We have several welding-cell builders asking for a six-axis arc-welding robot that they can put straight into their own cells. They weld frames and racks, and they want it ready dressed, with wire feeder, MIG/MAG torch and its own pedestal. It has to carry 10 kg at the flange and reach 2.1 m. The waist should swing 165° each way, the wrist should bend 115° each way, and no axis should be slower than 110°/s. Call it ±0.1 mm repeatability. The flange must be ISO 9409-1-50-4-M6, so they can fit other tools.

Their tables are 800 to 900 mm high and the shoulder should sit about level with them. The pedestal gets 750 × 750 mm of concrete floor and can be anchored. Keep the whole thing under 420 kg, because most of them lift with a 500 kg hoist. The control cabinet and welding set stand apart. The drives get 220 V three-phase and 5.8 kW in all. Welding is 350 A at half duty, with 0.8 to 1.2 mm wire, and none of that current may stray through the arm. The supply bundle hanging off the robot can pull with 200 N. It's a dusty place with spatter: IP50 overall, IP54 at the wrist.

We'd build 300 a year. I want parts and labour under 9,000 dollars, so that we can sell at about 14,000. Remember that we're a machine shop with a small foundry next door. The longest pieces won't fit our mill's travel. They go on the big router, which only takes light cuts, so don't give it much to remove.

## Design

**Ten kilos at two metres**

The hard case is the arm stretched out level with the full load. I need the flange at 2.1 m, and every kilogram beyond the shoulder costs torque there. I set the shoulder 170 mm ahead of the waist axis, the elbow 730 mm on, and the wrist centre 1,109.5 mm along a forearm that lies 100 mm off the elbow axis. The flange is 117 mm further. That gives 170 + 730 + √(100² + 1,109.5²) + 117 = 2,131 mm.

With estimated link masses and levers, and the load's centre 165 mm ahead of the flange, J2 must hold 9.81 × (47 × 0.32 + 27 × 0.80 + 9 × 0.93 + 13 × 1.45 + 2 × 1.85 + 10 × 2.12), or about 870 N m. A 2 kW motor with 9.55 N m, through a 121:1 cycloidal reducer at 80%, would give 920 N m. The supply bundle's full pull acts 0.61 m out in this pose and adds 200 × 0.61 = 122 N m, which would leave J2 about 70 N m short in a long hold. Its reducer is therefore geared 153:1 like J3's. The motor then gives 9.55 × 153 × 0.8 = 1,169 N m, but the reducer is rated at 1,078 N m, and that counts. The drive holds the peak to 2,690 N m. Equal links look tidier, but they would move 36 kg of elbow and feeder 0.19 m outward. That adds 67 N m, and 200 × 0.19 = 38 N m of bundle pull, which would take J2 to about 1,100 N m and over its rating, so the forearm stays the longer link.

A spring balancer would relieve J2. It is also another mechanism to buy, fit and service, and at 153:1 the motor manages without it on the estimated masses, even with the bundle pulling. The cost aim decides: no balancer.

J3 holds about 290 N m on the same estimate. A 1 kW motor through 153:1 is rated at 385 N m. J1 carries no weight, only inertia, so it takes the same 2 kW motor as J2 and saves a type. It turns at 160:1, and 110°/s needs 2,940 rpm.

Cheap planetary gearheads are out for the arm joints. One arc-minute of lost motion at 2.13 m is already 0.6 mm at the flange. I buy cycloidal reducers for J1 to J3 and strain-wave units for J4 to J6. Their own main bearings carry the links, with a ball bearing opposite at J5.

**Iron below, aluminium above**

The upper arm stands on one side of the robot and returns the forearm to the waist's plane. A fork would need a second bearing at each joint. All the arm's screws can be driven from its open outer face.

The 420 kg limit leaves room for ductile iron in base, turret and upper arm. It is stiff, and these links lie near the shoulder. From the elbow on I use A356-T6. Iron is 2.7 times as dense, and with the bundle pulling J2 has only 9% in hand even at 153:1.

At 300 a year I won't pay for permanent dies, so the castings are made in sand, with mostly 2° of draft and 2 to 3 mm of stock on most cut faces. Walls are mostly 10 mm in the upper arm, 8 to 11 mm in the elbow and 6 mm in the forearm. The upper arm and forearm are the pieces for the router, so only their seats, faces and holes are cut. The rest stays as cast.

**A wrist driven from close by**

I could put the wrist motors behind the elbow and run concentric shafts down the forearm. That means over a metre of tube, bearings and balancing. Instead, two 200 W motors lie across the forearm, 97 and 165 mm behind J5. At 1.15 kg each they cost J3 only 1.15 × 9.81 × (1.012 + 0.945) = 22 N m.

One belt drives the J5 reducer. The other drives a shaft on the J5 axis, and mitre gears turn the motion toward J6. Bending J5 therefore also turns J6's input, which the controller must correct.

J5 is rated at 29 N m. Less about 1 N m for the wrist itself, 10 kg may have its centre about 165 mm ahead of the flange. J6's 10 N m allows it 100 mm off the axis, and then about 150 mm ahead. The torch weighs 0.94 kg without its mount and loads both joints far less.

J4's 400 W motor sits in the elbow and drives a hollow reducer by belt, 82:1 in all. All three belts are tensioned by sliding the motor on the same slotted plate, laser-cut from steel.

**Wires through, hose outside**

Over 330° of swing, the motors' cables would snag outside the waist. J1's reducer is therefore hollow, with its motor 118 mm to the side on a 22:96 gear pair, and a 52 mm tube leads the harness up the axis. A loose 860 mm loop in the base takes the twist. The harness then loops into the hollow upper arm and on to the elbow. Only the wrist motors' cables go through J4, in a 28 mm bore.

The torch hose is 37.5 mm across. Taking it through J4 would need a larger reducer in the place where mass hurts, so it runs outside from a feeder above the elbow. The price is that, while the hose is fitted, J4 and J6 cannot use their full turns. The controller needs narrower limits for that, not yet worked out.

Welding current flows in 70 mm² cable, at 250 A continuous or 3.6 A/mm². The feeder stands on 7 mm of phenolic laminate and the feed unit in it on 2 mm, their screws go through laminate bushes, and the torch is clamped on a 4.5 mm insulating sleeve. The feeder's case thus touches neither the live feed unit nor the earthed arm.

The supply bundle stays outside the waist, with a slack loop behind the pedestal, and hangs from a bent steel bracket behind the feeder. At the gland its pull acts 76 mm from the bracket's screws. In 3 mm steel that would give 200 × 76 / 91 mm³ = 167 MPa, against 235 for S235. A sideways tug at the mouth of the bend guard has a longer lever, up to 127 mm, and must be tested. The same sum would give 279 MPa there, so the bracket is cut from the motor plates' 4.76 mm steel: 200 × 127 / 222 mm³ = 114 MPa, and 68 MPa at the gland.

**Ends of travel**

J1, J2 and J3 have polyurethane buffers 1 to 3° beyond the controller's range. J1's peak of 2,450 N m puts 15.3 kN on a pin 160 mm from the axis. The fin pushes it about 21.5 mm below its root, so a 32 mm pin sees 15,300 × 21.5 / 3,217 = 102 MPa. Quenched 42CrMo4 yields above 700 MPa and takes that easily.

A run-away is another matter. With an estimated 183 kg m² at full reach, 110°/s carries ½ × 183 × 1.92² = 337 J, and I estimate that the buffer absorbs 88 J. I accept that the stops are inspected and renewed after such a blow, but none may break and let the arm swing on. J1's stop misses that need, as its pin is sized for the motor's peak alone. How pin and fin can take the whole 337 J plus the motor's push, bending if they must but leaving the waist its 165°, has still to be worked out, and J2's and J3's stops have to be checked for a run-away of their own.

**Pedestal, covers and building it**

The pedestal is 342 mm high and welded from S235 plate and pipe. It puts the shoulder at 837 mm. Its floor plate is 610 × 660 mm, with four M12 anchors. J2's peak of 2,690 N m alone pulls 2,690 / 0.394 / 2 = 3.4 kN on each rear one, or 4.1 kN on a single one when the arm points cornerwise. Their hold in the concrete has still to be worked out.

The wrist covers, motor cap and hatch are ABS, moulded in plain two-plate tools. The wrist cover is symmetric, so one tool serves both sides. The feeder case and small plates are laser-cut and bent.

We build the robot on a stand that leaves the base open below. The order is J1 reducer, turret and base, then the J2 drive, J1 motor, upper arm, elbow and forearm. The elbow and forearm are built up first as units. The arm's harness goes in through a hand hole in the turret, and split glands close round it. Wrist motors, belts and covers follow. The J1 loop is dressed from below before the base is shut and set on the pedestal. For service, the wrist harness unplugs behind the elbow's motor cap.

**Against the brief**

The model that follows still lacks a J1 stop made for the whole blow, a seal on the feeder's lid and a sure clearance at the wrist. These hold up its release.

- Payload 10 kg: not shown yet. On estimated masses, at full reach, J2 holds about 870 of its 1,078 N m while the bundle hangs slack, and 870 + 122, or about 990 N m, with the bundle pulling 200 N. That leaves 9%, too little on a guess: the links must be weighed, and if they are heavier J2 needs a larger reducer.
- Reach: met, 2,131 mm to the flange.
- Waist ±165°: met by the joint, with the buffer at 166.3°. Whether the welding bundle has slack enough at both ends is to be tested.
- Wrist ±115°: met by the joint, though the nose then clears the fork's root by only about 2.5 mm. Both are as cast and can vary by that much, so the root must move back or be gauged. Whether the torch hose follows to both ends is to be tested.
- Speed: every axis is rated at 110°/s or more, and J1 is the slowest. Its motor then turns at 2,940 rpm, and J2's needs 2,805 rpm for 110°/s. Both are above the 2,000 rpm at which 9.55 N m makes 2 kW. J2 then needs 870 / 153 / 0.8 = 7.1 N m where 2 kW gives 6.8, so both motors' short-time torque must be checked, and this tested with the full load.
- Repeatability ±0.1 mm: to be tested. Play in J1's gear pair alone gives 0.24 / 96 / 36.75 × 2,131 = 0.14 mm of the 0.2 mm that ±0.1 spans, so the drives' lost motion must be added up first.
- Flange: met, with the ISO pattern's four M6 on 50 mm, 31.5 mm bore and 6 mm pin.
- Shoulder height and floor space: met, 837 mm and 610 × 660 mm.
- Mass: met by estimate. Robot 230, pedestal 130 and welding outfit 10 make about 370 of 420 kg.
- Supply: 220 V is met. The six motors' ratings add up to 5.8 kW at their shafts, so the draw over a real cycle, with losses, is to be tested, and the drives set to cap it.
- Welding: the 350 A torch and insulation are provided; heating, insulation and the feeding of 0.8 to 1.2 mm wire are to be tested.
- Bundle pull of 200 N: the bracket holds it, at 68 MPa at the gland and 114 MPa at the bend guard's mouth, of 235; a sideways tug there is to be tested.
- IP50, and IP54 at the wrist: to be tested. The wrist covers are bedded in silicone. The feeder's lid has no seal in the model yet and needs one. How the ABS covers and the hose stand spatter is also open, and needs a trial.
- 9,000 dollars: not costed, which must be done before release. Sand castings, shared motors and plates, one wrist-cover tool and no balancer serve it.

One more weak spot is not in this list. The strain-wave outputs are held by screws alone, so J4 to J6 must be mastered again after a crash that makes them slip.

design.py (build123d, millimetres) builds the pieces and their assembly, and ends with product, the parts list, where each made piece names the folder of its shop programs. Its other words: bodies: what moves as one, the first standing still; joins: how the copies of a body hold; joints: a tree, each at 0 in the pose drawn; after: joints that move first; holds_by: the pair that keeps a setting, or hand, or load; stops: copies that meet at the end of a range; couples: gears, screws, belts and cables; springs: their two ends; cables: drawn only; order: each copy with the way it comes from, and how far; show: about six seconds of the product at work; stands: false if it is held, hung or bolted down; mounted: what a wall, door or bench holds; yearly: how many are made in a year; spec: the ratings, loads, sizes and flows of such a product; drives: what moves each axis; tools: tool points with their payload; unit: two parts of one bought reducer or screw; harnesses: wires and cables with their ends, holds and runs, cut to length. Part 1 of 6:

FILE: design.py
"""Six-axis arc-welding robot, 10 kg at 2.1 m, with pedestal, wire feeder and torch."""
import functools
import math
from bisect import bisect
from dataclasses import dataclass, replace
from itertools import accumulate
from types import SimpleNamespace as Sizes

from build123d import *


UP, DOWN, FRONT, REAR, NEAR, FAR = (0, 0, 1), (0, 0, -1), (1, 0, 0), (-1, 0, 0), (0, -1, 0), (0, 1, 0)
ORIGIN, CUT, SIDES = (0, 0, 0), Mode.SUBTRACT, (-1, 1)
PITCH = {3: 0.5, 4: 0.7, 5: 0.8, 6: 1, 8: 1.25, 10: 1.5, 12: 1.75, 16: 2, 20: 2.5, 25: 1.5, 32: 1.5, 40: 1.5}


@dataclass(frozen=True)
class Holes:
    """Like holes with their mouths at `at`, facing `out`. thread: tapped depth; sink: (diameter, height) of a counterbore above the mouth; cone: diameter of a countersink."""
    at: list
    out: tuple
    d: float
    depth: float
    thread: float = 0
    sink: tuple = ()
    through: bool = False
    reamed: bool = False
    cone: float = 0


@dataclass(frozen=True)
class Seat:
    """A round seat, bored up to 100 across and finish-milled above that, with a lead-in of that width and slope; cored: its diameter before machining."""
    at: tuple
    out: tuple
    d: float
    depth: float
    cored: float = 0
    lead: float = 0.5
    slope: float = 45


def facing(at, out, x=None):
    return Plane(at, x or (FAR if abs(Vector(out).X) > 0.5 else Vector(FRONT) - Vector(out) * Vector(out).X), out)


def polar(r, angle, centre=(0, 0)):
    return centre[0] + r * math.cos(math.radians(angle)), centre[1] + r * math.sin(math.radians(angle))


def circle(d, count, first=0):
    return [polar(d / 2, first + k * 360 / count) for k in range(count)]


def grid(w, h):
    return [(i * w / 2, j * h / 2) for i in SIDES for j in SIDES]


def on(plane, spots):
    return [tuple(plane.from_local_coords((u, v, 0))) for u, v in spots]


def tapped(plane, spots, d, thread, through=False):
    return Holes(on(plane, spots), tuple(plane.z_dir), d, thread + (0 if through else math.ceil(2.5 * PITCH[d])), thread, through=through)


def drilled(plane, spots, d, depth, sink=()):
    return Holes(on(plane, spots), tuple(plane.z_dir), d, depth, sink=sink, through=True)


def reamed(plane, spots, d, depth, through=False):
    return Holes(on(plane, spots), tuple(plane.z_dir), d, depth, through=through, reamed=True)


def sealed_pilot(at, out, d, depth, cored):
    """The step for an O-ring, and the pilot bore under it."""
    floor = tuple(Vector(at) - Vector(out) * step_oring.depth)
    return Seat(tuple(at), out, d + 2 * step_oring.width, step_oring.depth, cored, 0), Seat(floor, out, d, depth - step_oring.depth, cored, 0.3)


pedestal_height, shoulder_height, shoulder_offset, arm_length, elbow_offset, forearm_length, wrist_length = 342, 494.6, 170, 730, 100, 1109.5, 117
pose = Sizes(j1=-4, j2=-16.5, j3=15.75, j4=0, j5=102.5, j6=15, lid=217)
BASE = Pos(0, 0, pedestal_height)
TURRET = BASE * Rot(0, 0, pose.j1)
ARM = TURRET * Pos(shoulder_offset, 0, shoulder_height) * Rot(0, pose.j2, 0)
ELBOW = ARM * Pos(0, 0, arm_length) * Rot(0, pose.j3, 0)
FOREARM = ELBOW * Pos(0, 0, elbow_offset)
WRIST = FOREARM * Pos(forearm_length, 0, 0) * Rot(0, pose.j5, 0)
TOOL = WRIST * Pos(wrist_length, 0, 0) * Rot(pose.j6, 0, 0)
feeder_seat = Pos(75, 0, 276) * Rot(0, 10, 0)
RAIL = ELBOW * feeder_seat
feeder_shift = 8
FEEDER = RAIL * Pos(0, feeder_shift, 0)
fit, tight, stock, draft = 0.04, 0.005, 3, 2  # pilot clearance, off the shaft; a bearing seat's grip, a side; machining stock; pattern draft
slip = 0.03  # a dowel hole is reamed this much over in a piece that goes onto two dowels, or onto a dowel and a pilot
ranges = Sizes(j1=(-165, 165), j2=(-70, 95), j3=(-85, 75), j4=(-180, 180), j5=(-115, 115), j6=(-360, 360))  # forward and down are positive
# Mastering: at an axis's zero a gauge pin passes from one link into the next, or lies in the grooves of both
zero = Sizes(pin=6, wrist_pin=4, groove=6.35, groove_depth=1, j1_x=-139, j5_x=26)

# Pedestal
pedestal = Sizes(length=610, width=660, plate=9.53, corner=12, foot_flat=97, top_length=450, top_width=470, top=18, top_blank=19.05, column=219, wall=8, vent=120,
                 gusset_pitch=110, gusset_back=4, anchors=grid(394, 586), anchor_hole=14, spare=grid(544, 436), spare_hole=18)
column_height = pedestal_height - 2 * pedestal.plate - pedestal.top
base_bolts = grid(370, 370)
top_plate_taps = tapped(facing((0, 0, pedestal.top), UP), base_bolts, 20, pedestal.top, through=True)
base_dowels = [(s * 185, s * 162) for s in SIDES]
top_plate_dowel_holes = reamed(facing((0, 0, pedestal.top), UP), base_dowels, 10, pedestal.top, through=True)
foot = Sizes(small=86, large=120, height=14, stem=165, level=45)

# Servo motors with brake and absolute encoder: flange face at z = 0, shaft along +z
large_servo = Sizes(frame=130, flange=12, stator=112, brake=42, encoder=30, cap=76, pilot=110, boss=5, circle=145, screw=8, shaft=22, reach=55, key=6, socket=22, draw=6,
                    grams=(5400, 2100, 1600, 300), name="AC servo motor 130 frame 220 V 2 kW 9.55 N m with 24 V brake and absolute encoder")
medium_servo = Sizes(frame=80, flange=8, stator=90, brake=32, encoder=24, cap=66, pilot=70, boss=3, circle=90, screw=6, shaft=19, reach=35, key=6, socket=12, draw=6,
                     grams=(2000, 800, 650, 150), name="AC servo motor 80 frame 220 V 1 kW 3.18 N m with 24 V brake and absolute encoder")
small_servo = Sizes(frame=60, flange=7, stator=52, brake=28, encoder=20, cap=54, pilot=50, boss=3, circle=70, screw=4, shaft=11, reach=30, key=4, socket=9, draw=4,
                    grams=(580, 200, 300, 70), name="AC servo motor 60 frame 220 V 200 W 0.64 N m with 24 V brake and absolute encoder")
j4_servo = Sizes(**vars(small_servo) | dict(stator=72, shaft=14, key=5, draw=5, grams=(880, 320, 300, 70),
                                            name="AC servo motor 60 frame 220 V 400 W 1.27 N m with 24 V brake and absolute encoder"))
shaft_shoulder, draw_depth = 6, {4: 10, 5: 12, 6: 17}

# Reducers: seat face at z = 0, output along +z. flange: (d, from, to); body, spigot, output: (d, end); crank: (d, from, to) of the eccentric or wave generator
# back: the rear cover of a unit with input bearings of its own; hub: (d, from, to, bore) of a wave generator that sits on a made shaft
shoulder_pattern = [polar(r, a + k * 120) for k in range(3) for r, a in ((68, 72), (68, 90), (68, 108), (46, 90))]
elbow_pattern = [polar(50, a) for a in (-70, -35, 0, 35, 145, 180, 215, 250)]
j1_gear = Sizes(flange=(246, 0, 45), body=(206, 46), spigot=(200, -10), output=(176, 62), shaft=76, crank=(96, 0, 14), bore=62, race=14, ratio=36.75,
                case_spots=circle(230, 16, -5), case_screw=10, output_spots=circle(140, 9), output_screw=12, output_thread=23, dowel=polar(70, 180), back=0, hub=(),
                grams=(7600, 590, 11300, 2600), name="hollow cycloidal reducer size 100C, 36.75:1, with centre gear")
j2_gear = Sizes(flange=(244, 0, 12), body=(198, 54), spigot=(182, -18), output=(170, 65), shaft=38, crank=(60, -6, 8), bore=24, race=14, ratio=153,
                case_spots=circle(226, 12), case_screw=10, output_spots=shoulder_pattern, output_screw=12, output_thread=23, dowel=polar(60, 30), back=0, hub=(),
                grams=(5600, 570, 10700, 500), name="cycloidal reducer size 110E, 153:1")
j3_gear = Sizes(flange=(190, 0, 14), body=(158, 27), spigot=(160, -16), output=(130, 46), shaft=34, crank=(52, -6, 6), bore=22, race=12, ratio=153,
                case_spots=circle(175, 16), case_screw=8, output_spots=elbow_pattern, output_screw=12, output_thread=22, dowel=polar(50, 90), back=0, hub=(),
                grams=(3400, 320, 5300, 300), name="cycloidal reducer size 40E, 153:1")
j4_gear = Sizes(flange=(142, 0, 30), body=(122, 30), spigot=(106, -12), output=(112, 38), shaft=45, crank=(80, 7, 20), bore=36, race=13, ratio=50,
                case_spots=circle(132, 12, 15), case_screw=5, output_spots=circle(100, 12), output_screw=5, output_thread=9.5, dowel=(), back=15, hub=(),
                grams=(1700, 310, 1750, 660), name="hollow strain wave reducer size 32, 50:1, with two input bearings, 580 N m of tilt")
j5_gear = Sizes(flange=(79, -11, 0), body=(62, 22.5), spigot=(58, -11), output=(50, 26), shaft=0, crank=(40, -7, -1), bore=0, race=8, ratio=80,
                case_spots=circle(71, 6, 30), case_screw=4, output_spots=circle(24, 6), output_screw=5, output_thread=9.5, dowel=(), back=0, hub=(16, -1, 4, 8),
                grams=(330, 50, 230, 60), name="strain wave reducer size 17, 80:1, cup unit 37 long")
j6_gear = Sizes(flange=(70, 0, 10), body=(54, 20), spigot=(48, -16), output=(38, 23), shaft=0, crank=(32, -10, -2), bore=0, race=6, ratio=80,
                case_spots=circle(62, 8, 22.5), case_screw=3, output_spots=circle(22, 6), output_screw=4, output_thread=8, dowel=(), back=0, hub=(14, -19, -10, 6),
                grams=(280, 23, 140, 55), name="strain wave reducer size 14, 80:1")
carrier_dowel = Sizes(d=10, depth=10, shank=10.02, land=2, waist=7)  # a diamond pin: it clocks the carrier, and leaves the centring to the pilot
gear_bearing, j4_input_bearing = (80, 100, 10), (45, 58, 7)  # 6816 and 6809
oring_lead = (1.2, 30)  # lets a reducer's O-ring into its bore unhurt
reducer_oring = Sizes(cord=2, z=-5, width=2.7, depth=1.55)
step_oring = Sizes(cord=1.5, width=2.1, depth=1.15)  # in a step round a pilot
hub_oring = Sizes(bore=68, cord=2.5, width=3.175, depth=1.95)
cap_oring, output_oring, drain_oring = (Sizes(**vars(step_oring), bore=d) for d in (54, 40, 12))  # at both ends of the J5 reducer, and under the J1 carrier
input_end = 8  # the input shaft's length beyond its crank

# Base
base = Sizes(lobe=36, gate=218, waist=197, sole=6, foot=28, seat=195, deck=165, bolt_seat=26, box_rear=-262, box_front=-90, box_width=176, box_top=152, box_wall=10,
             fin=(-236, -128, 20, 250), socket_z=102, window_x=-208, window_z=90, tie_x=-150, tie_z=52, tie_bar=10)
bell = [(190, 27), (176, 36), (160, 57), (143, 94), (131, 134), (126, 172)]
bell_crown = [(124, 180), (118, 185), (103, 186), (101, base.seat + stock)]
bell_room = [(170, base.sole), (166, 24), (147, 52), (130, 90), (118, 131), (113, 155), (103, base.deck)]
cable_mouth = [(r, base.deck + rise) for r, rise in ((45, 0), (38, 2), (33, 7), (27, 18))]  # flared, so that the harness meets no edge
lean = math.radians(1)
box_rear_face = facing((base.box_rear + (82 - base.sole) * math.tan(lean), 0, 82), (-math.cos(lean), 0, math.sin(lean)), NEAR)
box_side_face = {s: facing((base.window_x + 8 * (s < 0), s * (base.box_width / 2 - (base.window_z - base.sole) * math.tan(lean)), base.window_z),
                           (0, s * math.cos(lean), math.sin(lean)), (-s, 0, 0)) for s in SIDES}
socket_plate = Sizes(w=158, h=124, t=4.76, spots=grid(146, 112), window=(128, 104), cutout=(84, 48), rise=base.socket_z - 82, socket_spots=grid(110, 56), earth=(52, -36))
base_socket = Sizes(body=(98, 62), top=38, mouth=(86, 50), cap=(106, 62, 24))
encoder_socket = Sizes(at=(-49, -33), flange=28, t=3, hole=20.5, spots=grid(22.6, 22.6), back=8)  # M23 flange socket
board_cover = Sizes(w=88, h=106, t=3.04, spots=grid(76, 94), window=(68, 84))
rating_plate = Sizes(w=88, h=82, t=0.91, spots=grid(78, 72))
board = Sizes(w=62, h=78, t=1.6, spots=grid(52, 68), hole=3.2, spacer=8, plugs=[(x, y) for y in (24, 12, 0, -14) for x in (11, -11)])
cell = Sizes(d=14.5, length=50.5, pitch=16, drop=-30, holder=(58, 34, 12), spots=[(-34, 0), (34, 0)])
base_seats = [Seat((0, 0, base.seat), UP, j1_gear.output[0], 4, 54), Seat((0, 0, base.seat - 4), UP, 74, 4, 54), Seat((0, 0, base.seat - 8), UP, 60, 23, 54)]
base_bolt_holes = drilled(facing((0, 0, base.bolt_seat), UP), base_bolts, 22, base.bolt_seat, (40, 3))
base_tooling_holes = drilled(facing((0, 0, base.foot), UP), grid(260, 364), 8, base.foot - base.sole)
base_dowel_holes = reamed(facing(ORIGIN, DOWN), [(x, -y) for x, y in base_dowels], 10, 12)
j1_dowel_hole = reamed(facing(base_seats[1].at, UP), [j1_gear.dowel], carrier_dowel.d, carrier_dowel.depth)
fin_zero_hole = reamed(facing((0, 0, base.fin[3]), UP), [(zero.j1_x, 0)], zero.pin, 12)
# J1's grease is pumped in at the turret's deck, down through the reducer and its carrier, and out by a drilling in the base
drain = Sizes(at=(-11, 51), way=10, d=8, drop=15, z=176, boss=(28, 30), boss_y=114, boss_foot=130, boss_top=187, length=80)
drain_seat = Seat((*drain.at, base_seats[1].at[2]), UP, drain_oring.bore + 2 * drain_oring.cord, drain_oring.depth, 0, 0)
drain_well = Holes([drain_seat.at], UP, drain.d, drain.drop)
j1_drain = Holes([(drain.at[0], drain.boss_y + drain.boss[1] / 2 - (drain.z - drain.boss_foot) * math.tan(lean), drain.z)], (0, math.cos(lean), math.sin(lean)), 10, drain.length, 18)
base_cover = Sizes(d=372, t=1.9, spots=circle(358, 6, 30))
base_cover_taps = tapped(facing((0, 0, base.sole), DOWN), base_cover.spots, 4, 10)
earth_rail = Sizes(x=-226, length=18, top=48, z=40, studs=(-50, -26, 26), washer=(10, 5.3, 0.6))  # a rib across the connector box, bare under its screws
earth_rail_face = facing((earth_rail.x, 0, earth_rail.z), REAR)
earth_rail_taps = tapped(earth_rail_face, [(y, 0) for y in earth_rail.studs], 5, 11)
base_carrier_holes = drilled(facing((0, 0, base.deck + 2), DOWN), j1_gear.output_spots, 13.5, 24, (22, 3))
socket_plate_taps = tapped(box_rear_face, socket_plate.spots, 4, 11, through=True)
board_cover_taps = tapped(box_side_face[1], board_cover.spots, 4, 10.5, through=True)
rating_plate_taps = tapped(box_side_face[-1], rating_plate.spots, 3, 6)

# Turret
turret = Sizes(sole=253, deck=345, near=-45, ring_near=-9, far=37, ring=137, j2_seat=-7, motor_seat=40, gear_room=102, gear_roof=325, buffer_x=160, stop_seat=-48,
               eye=641, eye_hole=12, ear=258, prong_x=78, prong_z=271, prong_y=-166)
j2_centre = (shoulder_offset, shoulder_height)
drum = [(0, turret.sole - stock), (125, turret.sole - stock), (125, 274), (122, 279), (116, 282), (113, 289), (113, 338), (111, 343), (106, turret.deck), (0, turret.deck)]
turret_web = [(262, 382), (186, 256), (184, turret.sole - stock), (60, turret.sole - stock), (60, 330), (-104, 330), (-104, 364), (14, 548), (60, 570)]
turret_pocket = [(140, 284), (190, 284), (220, 334), (140, 334)]
cable_box = [(-88, 346), (-88, 366), (2, 506), (26, 506), (28, 468), (46, 426), (76, 394), (112, 372), (112, 346)]
spur = Sizes(module=2, pinion=22, wheel=96, backlash=0.12, hub=36, teeth_from=33, teeth_to=55.5)
pinion_washer = Sizes(d=32, hole=6.6, t=1.9)
j1_motor_y = spur.module * (spur.pinion + spur.wheel) / 2
j1_seat, j1_motor_seat = facing((0, 0, turret.sole), DOWN), facing((0, j1_motor_y, turret.deck), DOWN, REAR)
j2_seat = facing((shoulder_offset, turret.j2_seat, shoulder_height), NEAR)
j2_motor_seat = facing((shoulder_offset, turret.motor_seat, shoulder_height), NEAR, UP)
j1_tube = Sizes(d=60, bore=52, flange=74, foot=base.seat - 8, top=335)
# The harness is tied to a tongue that is screwed to the turret and hangs in the tube, which keeps it on the axis
waist_bracket = Sizes(t=3.04, foot=(20, 46), screw_x=-46, screw_pitch=28, face=-13, width=20, ties=(286, 306), notch=(9, 2), end=274, lip=16, flare=20)
waist_spots = [(waist_bracket.screw_x, s * waist_bracket.screw_pitch / 2) for s in SIDES]
cable_floor = Plane.XY.offset(cable_box[0][1])
waist_taps = tapped(cable_floor, waist_spots, 6, 11)
hand_hole = Sizes(along=96, sunk=2, opening=(56, 104), cover=(72, 136), corner=10, t=1.9, spots=grid(44, 122))  # in the turret's sloping back, over the bracket's screws
back_slope = (Vector(turret_web[7]) - Vector(turret_web[6])).normalized()
hand_hole_at = Vector(turret_web[6]) + back_slope * hand_hole.along
hand_hole_face = facing((hand_hole_at.X, (turret.near + turret.far) / 2, hand_hole_at.Y), (-back_slope.Y, 0, back_slope.X)).offset(-hand_hole.sunk)
hand_hole_taps = tapped(hand_hole_face, hand_hole.spots, 4, 11, through=True)
j1_seal = (60, 75, 8)
gear_boss = Sizes(d=118, face=313, cored=94, neck=56, shoulder=85)  # holds the centre gear's upper bearing
turret_seats = Sizes(j1=Seat((0, 0, turret.sole), DOWN, j1_gear.spigot[0], 15, 194, *oring_lead), bearing=Seat((0, 0, gear_boss.face), DOWN, *gear_bearing[1:], gear_boss.cored),
                     seal=Seat((0, 0, turret.gear_roof), DOWN, *j1_seal[1:], gear_boss.neck),
                     tube=Seat((0, 0, turret.gear_roof + j1_seal[2]), DOWN, j1_tube.d + 2, j1_tube.top + 2 - turret.gear_roof - j1_seal[2], gear_boss.neck, 0),
                     j2_face=Seat((shoulder_offset, turret.ring_near, shoulder_height), NEAR, 248, 2, 176, 0), j2=Seat(tuple(j2_seat.origin), NEAR, j2_gear.spigot[0], 20, 170, *oring_lead))
turret_seats.j1_step, turret_seats.j1_motor = sealed_pilot(j1_motor_seat.origin, UP, large_servo.pilot, 7, 100)
turret_seats.j2_step, turret_seats.j2_motor = sealed_pilot(j2_motor_seat.origin, FAR, large_servo.pilot, 19, 104)
j1_case_taps = tapped(j1_seat, j1_gear.case_spots, 10, 17.5)
j2_case_taps = tapped(j2_seat, j2_gear.case_spots, 10, 21)
j1_motor_taps = tapped(facing(j1_motor_seat.origin, UP), circle(large_servo.circle, 4, 45), 8, 15)
j2_motor_taps = tapped(facing(j2_motor_seat.origin, FAR), circle(large_servo.circle, 4, 45), 8, 15)
j1_grease_ports = tapped(facing((0, 0, turret.deck), UP), [(-68, -58), (-79.5, 44.5)], 8, 20, through=True)
j2_grease_ports = tapped(facing((shoulder_offset, turret.far, shoulder_height), FAR), circle(156, 2), 8, 15, through=True)
j1_level_port = tapped(facing((*polar(113, -76), 300), (*polar(1, -76), 0)), [(0, 0)], 8, 12, through=True)
turret_gland_face = facing((-5, turret.near, 386), NEAR)
gland_plate = Sizes(w=100, h=66, t=4.76, spots=grid(88, 54), window=52, pilot=28, round=92, round_spots=circle(78, 4, 90))
gland_tap = tapped(facing((0, 0, gland_plate.t), UP), [(0, 0)], 32, gland_plate.t, through=True)
turret_plate_taps = tapped(turret_gland_face, gland_plate.spots, 4, 9, through=True)
# Two half plates close on a slit insert, over a window that passes one M17 plug (21) beside the other's cable (8.8)
motor_gland = Sizes(window=36, t=4.76, hole=28, grip=17, slit=0.3, rim=21, lobe=(34, 72), split=55, spots=[polar(28, a) for a in (20, 58)])
motor_gland_face = facing((87, turret.far, 367), FAR, Vector(FRONT).rotate(Axis.Y, -motor_gland.split))
motor_gland_taps = tapped(motor_gland_face, [(u, s * v) for s in SIDES for u, v in motor_gland.spots], 4, 11)
sleeve_gland = Sizes(thread=8, bore=25, flange=(58, 5), neck=(38, 9), d=44, flats=41, length=30)  # in two halves, which are closed round the laid harness and then screwed in
eye_hole = reamed(facing((shoulder_offset, -7, turret.eye), NEAR), [(0, 0)], turret.eye_hole, 14, through=True)  # also guides the stepped gauge pin of J2
ear_zero_hole = reamed(facing((0, 0, turret.ear), DOWN), [(zero.j1_x, 0)], zero.pin, 38, through=True)
j1_buffer = Sizes(d=56, height=40, play=0.2, floor=4)
stop_pin = Sizes(d=32, socket=28, nose=16, washer=(20, 10.5, 2))
press = 0.03  # a stop pin's interference
j1_stop_face = facing((turret.buffer_x, 0, turret.sole), DOWN)
turret_seats.stop = Seat(tuple(j1_stop_face.origin), DOWN, stop_pin.d, stop_pin.socket)
j1_buffer_tap = Holes([(0, 0, j1_buffer.height)], UP, 10, j1_buffer.height + stop_pin.socket, 18)  # drilled through, to let the air out of the socket
stop_face = facing((shoulder_offset, turret.stop_seat, shoulder_height), NEAR)
stop_bar = Sizes(r=143, width=28, start=-105, end=-66, t=19.05, buffer=(30, 22, 34), pad=(131, 159, -111, -68))
stop_spots = [polar(stop_bar.r, a) for a in (-104, -92)]
stop_taps = tapped(stop_face, stop_spots, 8, 15)
stop_dowels = [polar(stop_bar.r, a) for a in (-98, -77)]  # they take the blow off the screws
stop_dowel_holes = reamed(stop_face, stop_dowels, 12, 18)
stop_bar_dowel_holes = reamed(facing(ORIGIN, DOWN), [(u, -v) for u, v in stop_dowels], 12 + slip, 12.5)
stop_holes = drilled(facing((0, 0, 13), UP), stop_spots, 9, 13, (15, stop_bar.t - 13))
stop_end = facing((*polar(stop_bar.r, stop_bar.end), stop_bar.t / 2), (*polar(1, stop_bar.end + 90), 0), (*polar(1, stop_bar.end), 0))
stop_end_tap = tapped(stop_end, [(0, 0)], 6, 12)
j2_buffer_hole = drilled(facing((0, 0, 10), UP), [(0, 0)], 8.2, 10, (11, 24))
stop_lug = Sizes(radii=(130, 154), top=-50, root=-125, back=9, meets=(-73, 98))  # a rib on the upper arm, which lands flat on a buffer at these angles of J2
stop_post = Sizes(size=30, height=24)  # carries the rear buffer
rear_stop = Pos(shoulder_offset, 0, shoulder_height) * Rot(0, stop_lug.meets[0], 0) * Pos(-stop_lug.back - stop_bar.buffer[2], 0, stop_bar.r)
rear_stop_end = Plane(rear_stop * facing((0, turret.stop_seat - stop_bar.t / 2, 0), (math.cos(lean), -math.sin(lean), 0), UP).location)
rear_stop_tap = tapped(rear_stop_end, [(0, 0)], 6, 12)

# Upper arm. Rows: height, half width, outer face, inner face, width and depth of the side bevel
arm_rows = [(-110, 97, -130, -80, 16, 9), (0, 97, -166, -86, 22, 14), (110, 87, -214, -106, 28, 20), (220, 76, -231, -134, 28, 22), (330, 66, -235, -149, 25, 22),
            (440, 61, -229, -145, 22, 20), (550, 62, -208, -127, 21, 18), (660, 71, -166, -99, 20, 14), (770, 79, -122, -86, 14, 8), (880, 79, -92, -76, 10, 4)]
arm_edge = [(95, 0), (85, 110), (73, 220), (63, 330), (58, 440), (59, 550), (68, 660), (76, arm_length)]
arm = Sizes(wall=10, groove=(156, 566, 19, 5), pad=(78, 28), pad_pitch=52, saddle_pitch=76)
shoulder_hub = Sizes(z=0, r=95, rim=-67, face=-72, floor=-103, recess=87, head=-97, plugs=[(0, 0)], gear=j2_gear)
elbow_hub = Sizes(z=arm_length, r=76, rim=-78, face=-82, floor=-103, recess=68, head=-99, plugs=[(-12, 22), (0, 0)], gear=j3_gear)  # a key reaches the motor's draw screw through the middle plug's hole
arm_hubs = (shoulder_hub, elbow_hub)
hub_relief = (62, 5)
hub_faces = [facing((0, h.face, h.z), FAR) for h in arm_hubs]
arm_seats = [Seat((0, h.rim, h.z), FAR, h.gear.output[0], h.rim - h.face, hub_relief[0] - 2) for h in arm_hubs]
arm_bolt_holes = [drilled(facing((0, h.head, h.z), NEAR), h.gear.output_spots, 13.5, h.face - h.head, (20, h.head - h.floor)) for h in arm_hubs]
arm_grease_ports = [tapped(facing((0, h.floor, h.z), NEAR), h.plugs, 8, h.face - h.floor - hub_relief[1], through=True) for h in arm_hubs]
hub_dowel_holes = [reamed(face, [(h.gear.dowel[0], -h.gear.dowel[1])], carrier_dowel.d, carrier_dowel.depth) for h, face in zip(arm_hubs, hub_faces)]
lug_zero_hole = reamed(facing((0, stop_lug.top, turret.eye - shoulder_height), FAR), [(0, 0)], zero.pin, 12)
arm_earth_tap = tapped(facing((0, shoulder_hub.floor, 0), NEAR), [polar(62, 145)], 5, 11)
j3_stop = Sizes(r=132, boss=46, rib=20, root=-122, pin=20, socket=26, lip=(23, 2), buffer=(36, 16))  # between two bosses of the elbow; its bore takes the gauge pin of J3
j3_stop_face = facing((0, elbow_hub.rim, arm_length - j3_stop.r), FAR)
j3_stop_socket = Seat(tuple(j3_stop_face.origin), FAR, j3_stop.pin, j3_stop.socket)


def arm_face(y, z, slope):
    return facing((0, y, z), (0, *polar(1, 180 - slope)))


arm_pads = [arm_face(-224, 130, -14), arm_face(-200, 590, 19)]
arm_pad_taps = [tapped(p, [(s * arm.pad_pitch / 2, 0) for s in SIDES], 8, 17, through=True) for p in arm_pads]
saddle_faces = [arm_face(-213, 104, -19), arm_face(-175, 642, 23)]
conduit = 32
saddle = Sizes(length=88, width=14, foot=10, height=36, back=18, under=14, spots=[(s * arm.saddle_pitch / 2, 0) for s in SIDES])
arm_saddle_holes = [drilled(p, saddle.spots, 6.6, saddle.under) for p in saddle_faces]
saddle_taps = tapped(Plane.XY, saddle.spots, 6, 18, through=True)

# Belts: HTD 5M, 9 wide; pulleys stand on the shaft shoulder
belt = Sizes(pitch=5, line=0.57, back=1.6, width=9, start=20)
belt_groove = Sizes(depth=2.16, root=1.56, flank=7, tip=0.48)  # HTD 5M to JB/T 7512.2: root and tip radii, and the flare of each flank in degrees
motor_pulley = Sizes(teeth=22, bore=small_servo.shaft, hub=26, start=shaft_shoulder, key=4, nose=15, cup=())
j4_motor_pulley = Sizes(teeth=motor_pulley.teeth, bore=j4_servo.shaft, hub=28, start=shaft_shoulder, key=j4_servo.key, nose=18, cup=())
j4_pulley = Sizes(teeth=36, bore=42, hub=56, start=shaft_shoulder, key=4, nose=48, cup=())
j5_pulley = Sizes(teeth=30, bore=11, start=15, key=4, cup=(30, 20.5))  # cupped over its bearings
pulley = Sizes(flange_from=17.5, teeth_from=19, end=30.5, flange=3, screw_z=12)
belt_guide = Sizes(d=40, hole=4.5, t=1.52)
j4_centres, j5_centres, j6_centres = 74.2, 97.3, 165  # belts of 295, 325 and 440
motor_plate = Sizes(w=60, ear=50, h=81, t=4.76, spots=grid(34, 71), slot=(11, 4.8), room=(55, 82), corner=3.2)
motor_plate_taps = tapped(facing((0, 0, motor_plate.t), UP), circle(small_servo.circle, 4, 45), 4, motor_plate.t, through=True)
motor_plate_seat = Seat((0, 0, motor_plate.t), UP, small_servo.pilot, motor_plate.t, 48, 0)

# Elbow. Rows: x, bottom, top, half width, fullness
elbow_rows = [(-75, 20, 104, 54, 3.5), (-20, 0, 158, 62, 4), (50, -25, 228, 68, 4), (100, -45, 236, 70, 3.8), (150, -32, 228, 72, 3.2), (195, 2, 208, 75, 2.5),
              (222, 20, 183, 76, 2.1), (243, 23, 177, 76, 2)]
elbow_panel = [(8, 128), (66, 208), (100, 206), (200, 164), (198, 94), (84, 26), (30, 60)]
side_panel = Sizes(root=44, height=32, corner=16, edge=3, slope=14, wall=10)  # the far panel is cored out from inside to this wall
elbow = Sizes(wall=8, barrel=110, rim=-64, end=155, j3_seat=-36, motor_seat=8, front=240, plate_seat=184, motor_wall=192, hump=29, hump_end=228, lug=(-96, 80), stop=(128, 9), stop_top=76, plug=(212, 96))
elbow_hidden = Sizes(stop=(120, 167.5), ear=50, plug=(204, 138), tie_x=160, tie_z=87)  # rear stop (radius, angle), mastering ear, belt port and harness tie
j3_seat = facing((0, elbow.j3_seat, 0), NEAR)
j3_motor_seat = facing((0, elbow.motor_seat, 0), NEAR, DOWN)
j4_motor_z = elbow_offset + j4_centres
j4_motor_seat = facing((elbow.plate_seat - motor_plate.t, 0, j4_motor_z), FRONT, UP)
elbow_seats = Sizes(case=Seat((0, elbow.rim, 0), NEAR, 192, elbow.j3_seat - elbow.rim, 186), j3=Seat(tuple(j3_seat.origin), NEAR, j3_gear.spigot[0], 18, 140, *oring_lead),
                    collar=Seat((elbow.front, 0, elbow_offset), FRONT, 120, 7, 114))
elbow_seats.step, elbow_seats.motor = sealed_pilot(j3_motor_seat.origin, FAR, medium_servo.pilot, 19, 64)
j3_case_taps = tapped(j3_seat, j3_gear.case_spots, 8, 18)
j3_motor_taps = tapped(facing(j3_motor_seat.origin, FAR), circle(medium_servo.circle, 4, 45), 6, 14)
j3_grease_ports = tapped(facing((0, elbow.motor_seat - stock, 0), FAR), circle(116, 2), 8, 15, through=True)
elbow_ring_face = facing((0, elbow.rim, 0), NEAR)
elbow_ring = [(66, 0), (108, 0), (108, 12), (66, 12)]
ring_lugs = Sizes(first=15, half=4, r=94, step=6, corner=7.5)  # the rim is stepped down between the four screws' lugs
elbow_ring_spots = circle(203, 4, ring_lugs.first)
elbow_ring_taps = tapped(elbow_ring_face, elbow_ring_spots, 5, 12)
elbow_ring_holes = drilled(facing((0, 0, ring_lugs.step), UP), elbow_ring_spots, 5.5, ring_lugs.step, (9.5, elbow_ring[-1][1] - ring_lugs.step))
collar_face = facing((elbow.front, 0, elbow_offset), FRONT, UP)
collar_taps = tapped(collar_face, j4_gear.case_spots, j4_gear.case_screw, 12)
collar_dowel = [(-66, 0)]
elbow_dowel_hole = reamed(collar_face, collar_dowel, 4, 6)
j4_plate_taps = replace(tapped(facing((elbow.plate_seat, 0, j4_motor_z), REAR, UP), motor_plate.spots, 4, 10), sink=(20, stock))  # in four spot-faced bosses
elbow_gland_face = facing((76, -78, 146), NEAR)
elbow_plate_taps = tapped(elbow_gland_face, gland_plate.round_spots, 4, 9)
j4_belt_port = tapped(facing((elbow.plug[0], -82, elbow.plug[1]), NEAR), [(0, 0)], 10, 16, through=True)
j4_gauge_port = tapped(facing((elbow_hidden.plug[0], 76, elbow_hidden.plug[1]), FAR), [(0, 0)], 10, 24, through=True)  # faces the belt's span, for the tension gauge
stop_boss_tap = tapped(facing((elbow.stop[0] - 10, -elbow.stop_top, elbow.stop[1] - 6), NEAR), [(0, 0)], 5, 8)
elbow_zero_hole = reamed(facing((0, -elbow_hidden.ear, -j3_stop.r), NEAR), [(0, 0)], zero.pin, elbow_hidden.ear, through=True)
rail_bolts = [(x, y) for x in (32, 116) for y in (-36, 36)]
rail = Sizes(t=3.04, top=-7, height=24, width=124, rear=-15, front=216, slots=[(14, 40), (60, 36), (132, 88), (196, 22)], slot_drop=16.5, slot=6.5, case_bolts=[(x, y) for x in (62, 206) for y in (-45, 45)])
rail_boss_face = Plane(feeder_seat * Pos(0, 0, rail.top - rail.t))
rail_seats = {rail_bolts[0][0]: rail_boss_face.offset(-rail.t), rail_bolts[2][0]: rail_boss_face}  # the rear screws clamp the extension too
rail_taps = [tapped(face, [p for p in rail_bolts if p[0] == x], 6, 15) for x, face in rail_seats.items()]
hatch_face = facing((j4_motor_z - 182, 0, j4_motor_z), (-math.sqrt(0.5), 0, math.sqrt(0.5)), NEAR)
hatch = Sizes(w=116, h=134, corner=26, height=34, opening=(92, 72), spots=[(-36, -59), (36, -59), (-36, 59), (36, 59)], inset=(0, 2, 7, 16), level=(0, 14, 27, 34))
hatch_taps = tapped(hatch_face, hatch.spots, 4, 16, through=True)
cap_face = facing((0, elbow.end, 0), FAR)
cap = Sizes(d=210, spots=circle(196, 6, 30), inset=(0, 1, 5, 16), level=(0, 24, 34, 39))
cap_taps = tapped(cap_face, cap.spots, 4, 9)
cover = Sizes(wall=3, seat=3, hole=4.5, pocket=9, gate=(6, 2))

# J4 collar and forearm flange, about the forearm's axis
j4_seat = facing((250, 0, 0), FRONT, UP)
j4_seal = (120, 145, 12)
collar_r, collar_end, j4_output_face = 76, 298, j4_seat.origin.X + j4_gear.output[1]
collar_pilot = (elbow_seats.collar.d - 0.1) / 2  # in a milled seat
collar = [(j4_gear.spigot[0] / 2, 235), (collar_pilot, 235), (collar_pilot, elbow.front), (collar_r, elbow.front), (collar_r, collar_end), (j4_seal[1] / 2, collar_end),
          (j4_seal[1] / 2, collar_end - j4_seal[2]), (71.3, collar_end - j4_seal[2]), (71.3, j4_seat.origin.X), (j4_gear.spigot[0] / 2, j4_seat.origin.X)]
collar_holes = drilled(j4_seat, j4_gear.case_spots, 5.5, j4_seat.origin.X - elbow.front)  # the reducer's screws go on into the elbow
collar_dowel_hole = reamed(j4_seat, collar_dowel, 4, collar_holes.depth, through=True)
collar_groove, flange_groove = (collar_r, collar_end - 12, collar_end), (collar_r, collar_end + 1, collar_end + 13)
j4_tube = Sizes(d=32, seat=32.15, wall=2, start=188, end=312)  # bonded in with retaining compound
forearm_flange = [(j4_tube.seat / 2, j4_output_face), (j4_gear.output[0] / 2, j4_output_face), (j4_gear.output[0] / 2, 285), (j4_seal[0] / 2, 285), (j4_seal[0] / 2, collar_end + 1),
                  (collar_r, collar_end + 1), (collar_r, 311), (44 - fit / 2, 311), (44 - fit / 2, 315), (j4_tube.d / 2 - j4_tube.wall, 315),
                  (j4_tube.d / 2 - j4_tube.wall, j4_tube.end), (j4_tube.seat / 2, j4_tube.end)]
forearm_spots = circle(130, 6, 30)
forearm_flange_holes = drilled(facing((305.5, 0, 0), FRONT, UP), j4_gear.output_spots, 5.5, 17.5, (10, 5.5))
forearm_flange_taps = tapped(facing((311, 0, 0), FRONT), forearm_spots, 8, 12, through=True)
forearm_dowel = [(65, 0)]
forearm_flange_dowel_hole = reamed(facing((311, 0, 0), FRONT), forearm_dowel, 4, 6)

# Forearm. Rows: x, half height, half width, fullness
forearm_rows = [(322, 75, 75, 2), (345, 68, 68, 2), (394, 57, 57, 2), (495, 47, 47, 2), (600, 44, 44, 2), (714, 44, 45, 2), (802, 48, 51, 2.2), (873, 53, 59, 2.6),
                (968, 59, 61, 3), (1075, 59, 61, 3)]
ridge_rows = [(326, 5, 72, 2), (394, 9, 61, 2), (495, 10, 52, 2), (600, 10, 49, 2), (714, 9, 50, 2), (802, 7, 54, 2), (872, 4, 57, 2)]
side_rib_rows = [(380, 15, 8, 55), (440, 18, 10, 50.5), (495, 20, 11, 44.5), (600, 21, 11, 40.5), (714, 21, 11, 41.5), (802, 21, 10, 48.5), (860, 21, 8, 53)]  # x, height, half height, reach
forearm = Sizes(face=311, flange=324, r=76, wall=6, flute=17, flute_circle=146, gap=36, cheek=46, plate_seat=47, rim=64, lip=5.5, tie_x=842, tie_z=-14)
wrist_outline = [(54, 0), (50, 21), (38, 38), (20, 50), (-10, 54), (-70, 55), (-125, 54), (-180, 49), (-205, 42), (-224, 26), (-232, 0)]
wrist_crown = [(39, 0), (36, 16), (27, 30), (13, 39), (-12, 42), (-66, 41), (-118, 38), (-160, 31), (-182, 23), (-197, 12), (-203, 0)]
wrist_cover = Sizes(height=22, skirt=7, spots=[(48.5, 0), *((x, s * z) for x, z in ((-30, 49), (-126, 48.5), (-203, 37)) for s in SIDES)])
fork_gap = [(-76, 74), (-46, 10), (-46, -10), (-76, -74), (70, -74), (70, 74)]
wrist_rims = {s: facing((forearm_length, s * forearm.rim, 0), (0, s, 0)) for s in SIDES}
cheek_faces = {s: facing((forearm_length, s * forearm.cheek, 0), (0, s, 0)) for s in SIDES}
j5_seat = facing(cheek_faces[1].origin, NEAR)
wrist_motor_seats = {s: facing((forearm_length - c, s * forearm.plate_seat, 0), (0, s, 0)) for s, c in ((1, j5_centres), (-1, j6_centres))}
forearm_pilot = Seat((forearm.face, 0, 0), REAR, 88, 5, 62)  # the lip inside it feeds the ribs between the flutes as they freeze
forearm_spot_face = Sizes(d=14, depth=2)  # in the floor of each flute: the head seats on cut metal, and the tip stays clear of the J4 seal
forearm_holes = drilled(facing((forearm.flange, 0, 0), FRONT), forearm_spots, 9, forearm.flange - forearm.face, (forearm_spot_face.d, forearm_spot_face.depth))
forearm_dowel_hole = reamed(facing((forearm.face, 0, 0), REAR), forearm_dowel, 4, 7)
cheek_seats = {s: [Seat(tuple(p.offset(2).origin), (0, s, 0), 82, 2, 56, 0), Seat(tuple(p.origin), (0, s, 0), j5_gear.body[0], 11, 56)] for s, p in cheek_faces.items()}
cheek_taps = {s: tapped(p, j5_gear.case_spots, 4, 10, through=True) for s, p in cheek_faces.items()}
trunnion_dowel = [(-35.5, 0)]
cheek_dowel_hole = reamed(cheek_faces[-1], trunnion_dowel, 4, 6)
wrist_plate_taps = {s: tapped(p, motor_plate.spots, 4, 9) for s, p in wrist_motor_seats.items()}
wrist_cover_taps = {s: tapped(p, wrist_cover.spots, 4, 9) for s, p in wrist_rims.items()}

# Wrist, about the crossing of J5 and J6
wrist = Sizes(r=42, side=34, nose=35, face=80, carrier_seat=58, float=0.5, pilot=2, web=5.5, plug_seat=39)
wrist_neck = Sizes(r=28, end=54, flare=14)  # the nose swells only beyond the cast cheeks, also at both ends of J5
j5_output_face = facing((0, j5_seat.origin.Y - j5_gear.output[1], 0), FAR)
j6_seat = facing((wrist.face, 0, 0), FRONT, UP)
j6_carrier_seat = facing((wrist.carrier_seat, 0, 0), FRONT, UP)
# Each ball bearing is tight on its shaft and slides in its bore. The 6805 floats, as the J5 reducer alone places the wrist along the axis.
wrist_bearing, shaft_bearing, nose_bearing = (25, 37, 7), (12, 21, 5), (10, 19, 5)  # 6805, 6801 and 6800
wrist_seats = Sizes(case=Seat((0, wrist.side, 0), FAR, j5_gear.body[0] + 2, wrist.side - j5_output_face.origin.Y - wrist.pilot, 0, 0),
                    output=Seat(tuple(j5_output_face.offset(wrist.pilot).origin), FAR, j5_gear.output[0], wrist.pilot),
                    bearing=Seat((0, -wrist.side, 0), NEAR, wrist_bearing[1] + 2 * tight, wrist_bearing[2] + wrist.float, 36),
                    gears=Seat((0, -wrist.side, 0), NEAR, 36, wrist.side + j5_output_face.origin.Y - wrist.web, 29, 0),
                    shaft=Seat(tuple(j6_seat.origin), FRONT, 28.5, 74, 24.5, 0), carrier=Seat(tuple(j6_carrier_seat.origin), FRONT, 32, 32, 28.5))
wrist_seats.j6_step, wrist_seats.j6 = sealed_pilot(j6_seat.origin, FRONT, j6_gear.spigot[0], wrist.face - wrist.carrier_seat, 30)
# Grease goes in on one side of the mitre gears and out on the other
wrist_grease_ports = [Holes([(0, 0, s * wrist.plug_seat)], (0, 0, s), 6, wrist.plug_seat - wrist_seats.gears.d / 2 + 1, 12, (12, wrist.r - wrist.plug_seat + 0.5)) for s in SIDES]
wrist_datum_hole = reamed(facing((0, wrist_seats.gears.depth - wrist.side, 0), NEAR), [(0, 0)], 10, 22, through=True)  # cut with the bearing seat; the output seat is centred on it
wrist_zero_hole = reamed(facing((0, -wrist.side, 0), NEAR), [(zero.j5_x, 0)], zero.wrist_pin, 6)
j6_carrier_spots = circle(39, 3)
j6_carrier_taps = tapped(j6_carrier_seat, j6_carrier_spots, 3, 6)
wrist_holes = drilled(j5_output_face, j5_gear.output_spots, 5.5, wrist.web)
wrist_web = facing(j5_output_face.offset(-wrist.web).origin, NEAR)
wrist_countersink = replace(drilled(wrist_web, j5_gear.output_spots[:1], wrist_holes.d, wrist.web), cone=11.4)  # the screw beside the mitre gear lies flush
j6_case_taps = tapped(j6_seat, j6_gear.case_spots, 3, 8)
wrist_groove = (wrist.nose, wrist.face - 10, wrist.face)  # for the finger of a gauge that sits on the tool flange's dowel
shaft_bore, shaft_seat = shaft_bearing[1] / 2 + tight, shaft_bearing[0] / 2 + tight
trunnion = [(shaft_bore, -19), (12.5 + tight, -19), (12.5 + tight, -12), (14.2, -12), (14.2, -10), (31 - fit / 2, -10), (31 - fit / 2, 0), (39.5, 0), (39.5, 7),
            (shaft_bore, 7), (shaft_bore, 2), (9.3, 2), (9.3, -5), (shaft_bore, -5)]
trunnion_holes = drilled(facing((0, 0, 7), UP), j5_gear.case_spots, 4.5, 7)
trunnion_pin_holes = [reamed(facing((0, 0, 7), UP), trunnion_dowel, 4, 7, through=True), reamed(facing((0, 0, 7), UP), [(zero.j5_x, 0)], zero.wrist_pin, 17, through=True)]
trunnion_plug_tap = tapped(facing((0, 0, 7), UP), [(zero.j5_x, 0)], 5, 7.5)  # the mastering hole opens to the outside, so a plug shuts it
mitre = Sizes(module=1.25, teeth=20, face=5, back=23, hub=19, bore=8, screw_z=19, flat=3.5)
shim = 0.5  # behind each mitre gear, picked to set the mesh, and behind the J5 pulley
gear_end = [(0, 10), (4 - fit / 4, 10), (4 - fit / 4, mitre.back + shim), (7, mitre.back + shim)]
bevel_shaft = Sizes(profile=[*gear_end, (7, 36), (shaft_seat, 36), (shaft_seat, 53), (5.5 - fit / 4, 53), (5.5 - fit / 4, 77), (0, 77)],
                    flats=[(mitre.flat, mitre.screw_z)], key=Sizes(w=4, length=14, z=65, floor=3))
j5_shaft = Sizes(profile=[(0, 42), (4 - fit / 4, 42), (4 - fit / 4, 53), (7, 53), (7, 54.5), (shaft_seat, 54.5), (shaft_seat, 67), (5.5 - fit / 4, 67), (5.5 - fit / 4, 77.2), (0, 77.2)],
                 flats=[(3.5, 44.5)], key=Sizes(w=4, length=8, z=72, floor=3), bearings=(54.5, 62))
j5_shaft_tap = tapped(facing((0, 0, j5_shaft.profile[-1][1]), UP), [(0, 0)], 4, 8)
j5_cap = [(shaft_bore, 54.5), (25.5 - fit / 2, 54.5), (25.5 - fit / 2, 57), (39.5, 57), (39.5, 61), (14, 61), (14, 67), (shaft_bore, 67), (shaft_bore, 61.9), (9.3, 61.9),
          (9.3, 59.5), (shaft_bore, 59.5)]
j5_cap_holes = drilled(facing((0, 0, j5_cap[4][1]), UP), j5_gear.case_spots, 4.5, 4)
j5_cap_face = facing((0, 0, j5_cap[2][1]), DOWN)
j6_shaft = Sizes(profile=[*gear_end, (7, 27), (shaft_seat, 27), (shaft_seat, 33), (5.8, 34), (5.8, 56), (5 + tight, 56), (5 + tight, 61), (3 - fit / 4, 61), (3 - fit / 4, 77.5), (0, 77.5)],
                 flats=[(mitre.flat, mitre.screw_z), (2.5, 65.5)], key=None, bearings=(27, 56))
j6_carrier = [(shaft_bore, 27), (16 - fit / 2, 27), (16 - fit / 2, wrist.carrier_seat), (23, wrist.carrier_seat), (23, 61), (9.5 + tight, 61), (9.5 + tight, 55.9), (8.5, 55.9), (8.5, 32), (shaft_bore, 32)]
j6_carrier_holes = drilled(facing((0, 0, 61), UP), j6_carrier_spots, 3.4, 3)
tool_face = facing(ORIGIN, FRONT, UP)
tool_flange = [(0, -14), (19, -14), (19, -16), (31.5, -16), (31.5, 0), (15.75, 0), (15.75, -6.5), (0, -6.5)]  # ISO 9409-1-50-4-M6
tool_spots, tool_dowel = circle(50, 4, 45), [(25, 0)]
tool_flange_taps = tapped(Plane.XY, tool_spots, 6, 16, through=True)
tool_flange_holes = drilled(Plane.XY.offset(-10.5), j6_gear.output_spots, 4.5, 3.5, (7.5, 4))  # the heads lie under the floor of the centring bore
tool_flange_dowel = reamed(Plane.XY, tool_dowel, 6, 7)

# Torch mount and torch, in the flange's frame
adapter = [(0, -5), (15.75 - fit / 2, -5), (15.75 - fit / 2, 0), (33, 0), (33, 14), (18.5, 14), (18.5, 18), (0, 18)]
adapter_holes = drilled(Plane.XY.offset(7), tool_spots, 6.6, 7, (11, 7))
adapter_dowel = reamed(facing(ORIGIN, DOWN), tool_dowel, 6 + slip, 7)

bracket_spots = circle(24, 4, 45)
adapter_taps = tapped(Plane.XY.offset(18), bracket_spots, 6, 11.5)
bracket = Sizes(top=18, t=14, heel=-24, knee=108, end=170, width=48, bend=12)
bracket_holes = drilled(tool_face.offset(bracket.top + 7), bracket_spots, 6.6, 7, (11, 7))
bracket_dowels = [(14, 0), (-12, 0)]  # uneven, so that the bracket fits one way only
adapter_dowel_holes = reamed(Plane.XY.offset(bracket.top), bracket_dowels, 4, 6)
bracket_dowel_holes = reamed(facing((bracket.top, 0, 0), REAR, UP), bracket_dowels, 4 + slip, 7)
clamp = Sizes(start=134, end=170, axis=144, gap=0.5, cap=22, bore=26, spots=grid(20, 37))
clamp_middle = (clamp.start + clamp.end) / 2
clamp_foot_spots = [(-9, 0), (9, 0)]
bracket_leg_holes = drilled(facing((clamp_middle, 0, bracket.knee - 7), DOWN), clamp_foot_spots, 6.6, 7, (11, 7))
clamp_foot_taps = tapped(facing((clamp_middle, 0, bracket.knee), DOWN), clamp_foot_spots, 6, 11)
clamp_dowels = [(0, -17), (0, 15)]
bracket_leg_dowel_holes = reamed(facing((clamp_middle, 0, bracket.knee), UP), clamp_dowels, 4, 6)
clamp_dowel_holes = reamed(facing((clamp_middle, 0, bracket.knee), DOWN), [(u, -v) for u, v in clamp_dowels], 4 + slip, 7)
torch_key_hole = reamed(facing((clamp_middle, 0, clamp.axis - clamp.bore / 2), UP), [(0, 0)], 4, 8)  # its glass-epoxy pin clocks the neck
torch_sleeve = Sizes(bore=17, over=6, socket=2.2)  # the barrel's insulation: it runs on past the clamp, and the key's socket ends in its wall
clamp_taps = tapped(facing((clamp_middle, 0, clamp.axis - clamp.gap), UP), clamp.spots, 5, 11)
clamp_cap_holes = drilled(facing((clamp_middle, 0, clamp.axis + 15), UP), clamp.spots, 5.5, 15 - clamp.gap, (9, clamp.cap - 15))
torch_axis = facing((0, 0, clamp.axis), FRONT, DOWN)
torch = Sizes(tail=106, hose=37.5, nuts=(110, 176, 264), nut=(32, 18), block=(196, 228, 50), guard=(228, 262), neck=17, straight=306, bend=70, angle=36, run=14, seat=24, nozzle=76, bore=5)
torch_lug = Sizes(reach=34, half=8, start=192, end=220, slit=1.5, screw=(-28, 200))  # the slit lug whose screw clamps the neck

# Wire feeder
feeder = Sizes(length=243, width=166, height=228, top=102, t=1.52, lip=16, wire_y=-46, wire_z=76, partition=3.04, partition_top=128, motor=(120, 70), motor_hole=76,
               unit_spots=[(52, 24), (184, 24), (68, 112)], hinges=(56, 180), screw_x=10.5, top_screw=24, side_screws=(40, 160), insulator=(226, 112, 7), unit_insulator=2, port=16.5)
ports = Sizes(inlet=(feeder.wire_y, feeder.wire_z), gas=(28, 45), power=(28, 111), control=(28, 168), torch=(feeder.wire_y, feeder.wire_z), nipple=(58, 170), hose=(56, 24))
grommets = Sizes(large=(16, 22), small=(6, 10))  # bore and hole
torch_block = Sizes(start=201, end=226, half=14, top=22, bottom=16, floor=4, lug_x=214)  # takes the welding current and the torch's pin
block_flange = Sizes(t=10, y=(-32, -6), z=(60, 90), pilot=(12, 8), spots=[(-20, 68), (-20, 82)])  # a pilot and two screws fix the block to the feed unit
pinch = Sizes(x=217, drop=9.5, slit=1.5, notch=6.1, thread=9)  # the slit block squeezes the pin, and its screw lies in a notch across the pin
torch_pin = Sizes(d=16, collar=(22, 6, 12), cuff=36, end=50, gas=21, room=7, seal=4, liner=(4, 1.6))
gas_seat = facing((0, -7, torch_pin.gas), NEAR)  # under the pin
gas_tap = tapped(gas_seat, [(0, 0)], 5, 4.5, through=True)
lug_tap = tapped(facing((torch_block.lug_x, feeder.wire_y, feeder.wire_z + torch_block.top), UP), [(0, 0)], 8, 12, through=True)
pinch_face = facing((pinch.x, feeder.wire_y - torch_block.half, feeder.wire_z - pinch.drop), NEAR)
pin_clamp_hole = drilled(pinch_face, [(0, 0)], 6.4, 2 * torch_block.half - pinch.thread)
pin_clamp_tap = tapped(pinch_face.offset(-pin_clamp_hole.depth), [(0, 0)], 6, pinch.thread, through=True)
block_taps = tapped(facing((torch_block.start, 0, 0), FRONT), block_flange.spots, 6, 16)
block_holes = drilled(facing((torch_block.start + block_flange.t, 0, 0), FRONT), block_flange.spots, 6.6, block_flange.t)
current_hole = (torch_block.lug_x, 105)  # in the partition
feed_motor_seat = Plane((feeder.motor[0], 34, 108))
feed_motor_spots = circle(66, 2)
feed_motor_taps = tapped(feed_motor_seat, feed_motor_spots, 4, 10, through=True)
feed_gears = Sizes(module=1, pinion=30, roll=48, roll_d=36, slope=12)
feed_centres = feed_gears.module * (feed_gears.pinion + feed_gears.roll) / 2
feed_pinion_at = (feeder.motor[0], feeder.wire_z - feed_gears.roll_d / 2 - 0.5 - polar(feed_centres, feed_gears.slope)[1])
feed_rolls_at = [polar(feed_centres, a, feed_pinion_at) for a in (feed_gears.slope, 180 - feed_gears.slope)]
# Each pressure arm shuts its roller on a feed roll, and a tensioner swings up over its tip: 95 N of spring give 175 N on the wire
pressure_arm = Sizes(x=8, z=110, back=7, tip=57, faces=(24.5, 36.5), pin=8, stop=5, lift=80, drawn=(60, 80))
roller_at = (feed_rolls_at[0][0] - feeder.motor[0] - pressure_arm.x, feed_rolls_at[0][1] + feed_gears.roll_d - pressure_arm.z)
tensioner = Sizes(x=69, y=-35.5, z=97, eye=7.6, rod=6, cup=(20, 20, 38), floor=3, knob=(22, 42, 58), swing=90)
tension_spring = Sizes(d=12, wire=2, turns=7, start=23, end=45)  # 27 long when free and 22 as fitted, 19 N/mm
# The feeder's and the feed unit's screws bear on thick washers and laminate bushes: 4 N m give 3.3 kN, or 13 MPa where metal backs the flange
insulating_bush = Sizes(bore=6.3, d=8.8, length=6, flange=22, t=3)
feeder_washer = Sizes(d=20, hole=6.4, t=3.04)
bush_stack = insulating_bush.t + feeder_washer.t
unit_screw_holes = drilled(facing((0, -11.5, 0), NEAR), feeder.unit_spots, 9, 11.5, (insulating_bush.flange + 1, 12.5))
extension = Sizes(t=rail.t, top=rail.top - rail.t, height=rail.height, width=117, rear=-195, front=46, slots=[(-88, 96)], slot_drop=rail.slot_drop,
                  bolts=[(-6, -30), (-6, 30)], tail_bolts=[(-176, -24), (-176, 24)])
tail = Sizes(t=4.76, width=72, front=-164, bend=-200, length=94, angle=50, eye=58, hole=40.5, conduit=40, cap=(52, 30), flare=(190, 17))
hinge = Sizes(length=44, leaf=17, t=1.2, r=2.5, spots=[(-13, 11), (13, 11)])
lid = Sizes(panel=190, latch=(22, 40), latch_from=30, bumper=(12, 8), bumper_at=27.2)
latch_bolt = Sizes(half=6, tail=-4, tip=29.5, low=3.5, high=8.5, slider=5, travel=10)
hood_bevel = (feeder.width / 2 + feeder.t - feeder.top / 2) * math.sqrt(2)
hinge_lead = hinge.r * math.tan(math.radians(22.5))
hinge_y, hinge_z = -feeder.top / 2 - hinge_lead, feeder.height + feeder.t + hinge.r
HINGE = FEEDER * Pos(0, hinge_y, hinge_z)
LID = HINGE * Rot(225 - pose.lid, 0, 0)
hinge_spots = [(x + u, v) for x in feeder.hinges for u, v in hinge.spots]
CLINCH = {3: Sizes(hole=4.2, d=6.3, height=1.5), 6: Sizes(hole=8.7, d=11, height=4)}  # self-clinching nuts
end_holes = {way: [drilled(facing((way * feeder.top_screw, feeder.height, feeder.screw_x), FAR), [(0, 0)], CLINCH[3].hole, feeder.t),
                   drilled(facing((way * feeder.width / 2, 0, feeder.screw_x), (way, 0, 0)), [(z, 0) for z in feeder.side_screws], CLINCH[3].hole, feeder.t)] for way in SIDES}
unit_insulator_holes = drilled(Plane.XY, feeder.unit_spots, 9, feeder.unit_insulator)
insulator_holes = [drilled(Plane.XY, rail.case_bolts, 9, feeder.insulator[2]), drilled(Plane.XY, rail_bolts, 16, feeder.insulator[2])]


# Features and outlines

def outline(points, plane=Plane.XY, r=0):
    face = Face(Wire.make_polygon([(u, v, 0) for u, v in points]))
    face = face if face.normal_at().Z > 0 else Face(Wire.make_polygon([(u, v, 0) for u, v in points[::-1]]))
    return plane * (face.fillet_2d(r, face.vertices()) if r else face)


def oblong(w, h, plane=Plane.XY, r=0, at=(0, 0)):
    return outline([(at[0] + i * w / 2, at[1] + j * h / 2) for i, j in ((-1, -1), (1, -1), (1, 1), (-1, 1))], plane, r)


def disc(d, plane=Plane.XY, at=(0, 0)):
    return plane * Face(Wire.make_circle(d / 2, Plane((*at, 0))))


def slot(length, width, plane=Plane.XY, at=(0, 0), angle=0):
    with BuildSketch() as sketch:
        with Locations(at):
            SlotOverall(length, width, rotation=angle)
    return plane * sketch.face()


def sector(inner, outer, start, end, plane=Plane.XY):
    arcs = [Edge.make_three_point_arc(*(polar(r, a) for a in (start, (start + end) / 2, end))) for r in (inner, outer)]
    face = Face(Wire([*arcs, *(Edge.make_line(polar(inner, a), polar(outer, a)) for a in (start, end))]))
    return plane * (face if face.normal_at().Z > 0 else -face)


def pad(face, amount, mode=Mode.ADD, taper=0):
    extrude(face, amount, taper=taper, mode=mode)


def block(x0, x1, y0, y1, z0, z1, mode=Mode.ADD):
    add(Solid.make_box(abs(x1 - x0), abs(y1 - y0), abs(z1 - z0), Plane((min(x0, x1), min(y0, y1), min(z0, z1)))), mode=mode)


def boss(face, height, edge=0, taper=draft):
    """A drafted pad with a rounded top edge."""
    with BuildPart() as part:
        extrude(face, height, taper=taper)
        if edge:
            fillet(part.faces().sort_by(Axis(face.center(), face.normal_at()))[-1].edges(), edge)
    return part.part


def spin(profile, plane=Plane.XY, mode=Mode.ADD):
    """Revolves (radius, height) points about the plane's normal."""
    revolve(outline(profile, Plane(plane.origin, plane.x_dir, -plane.y_dir)), Axis(plane.origin, plane.z_dir), mode=mode)


def rod(d, start, end, plane=Plane.XY, mode=Mode.ADD, bore=0):
    spin([(bore / 2, start), (d / 2, start), (d / 2, end), (bore / 2, end)], plane, mode)
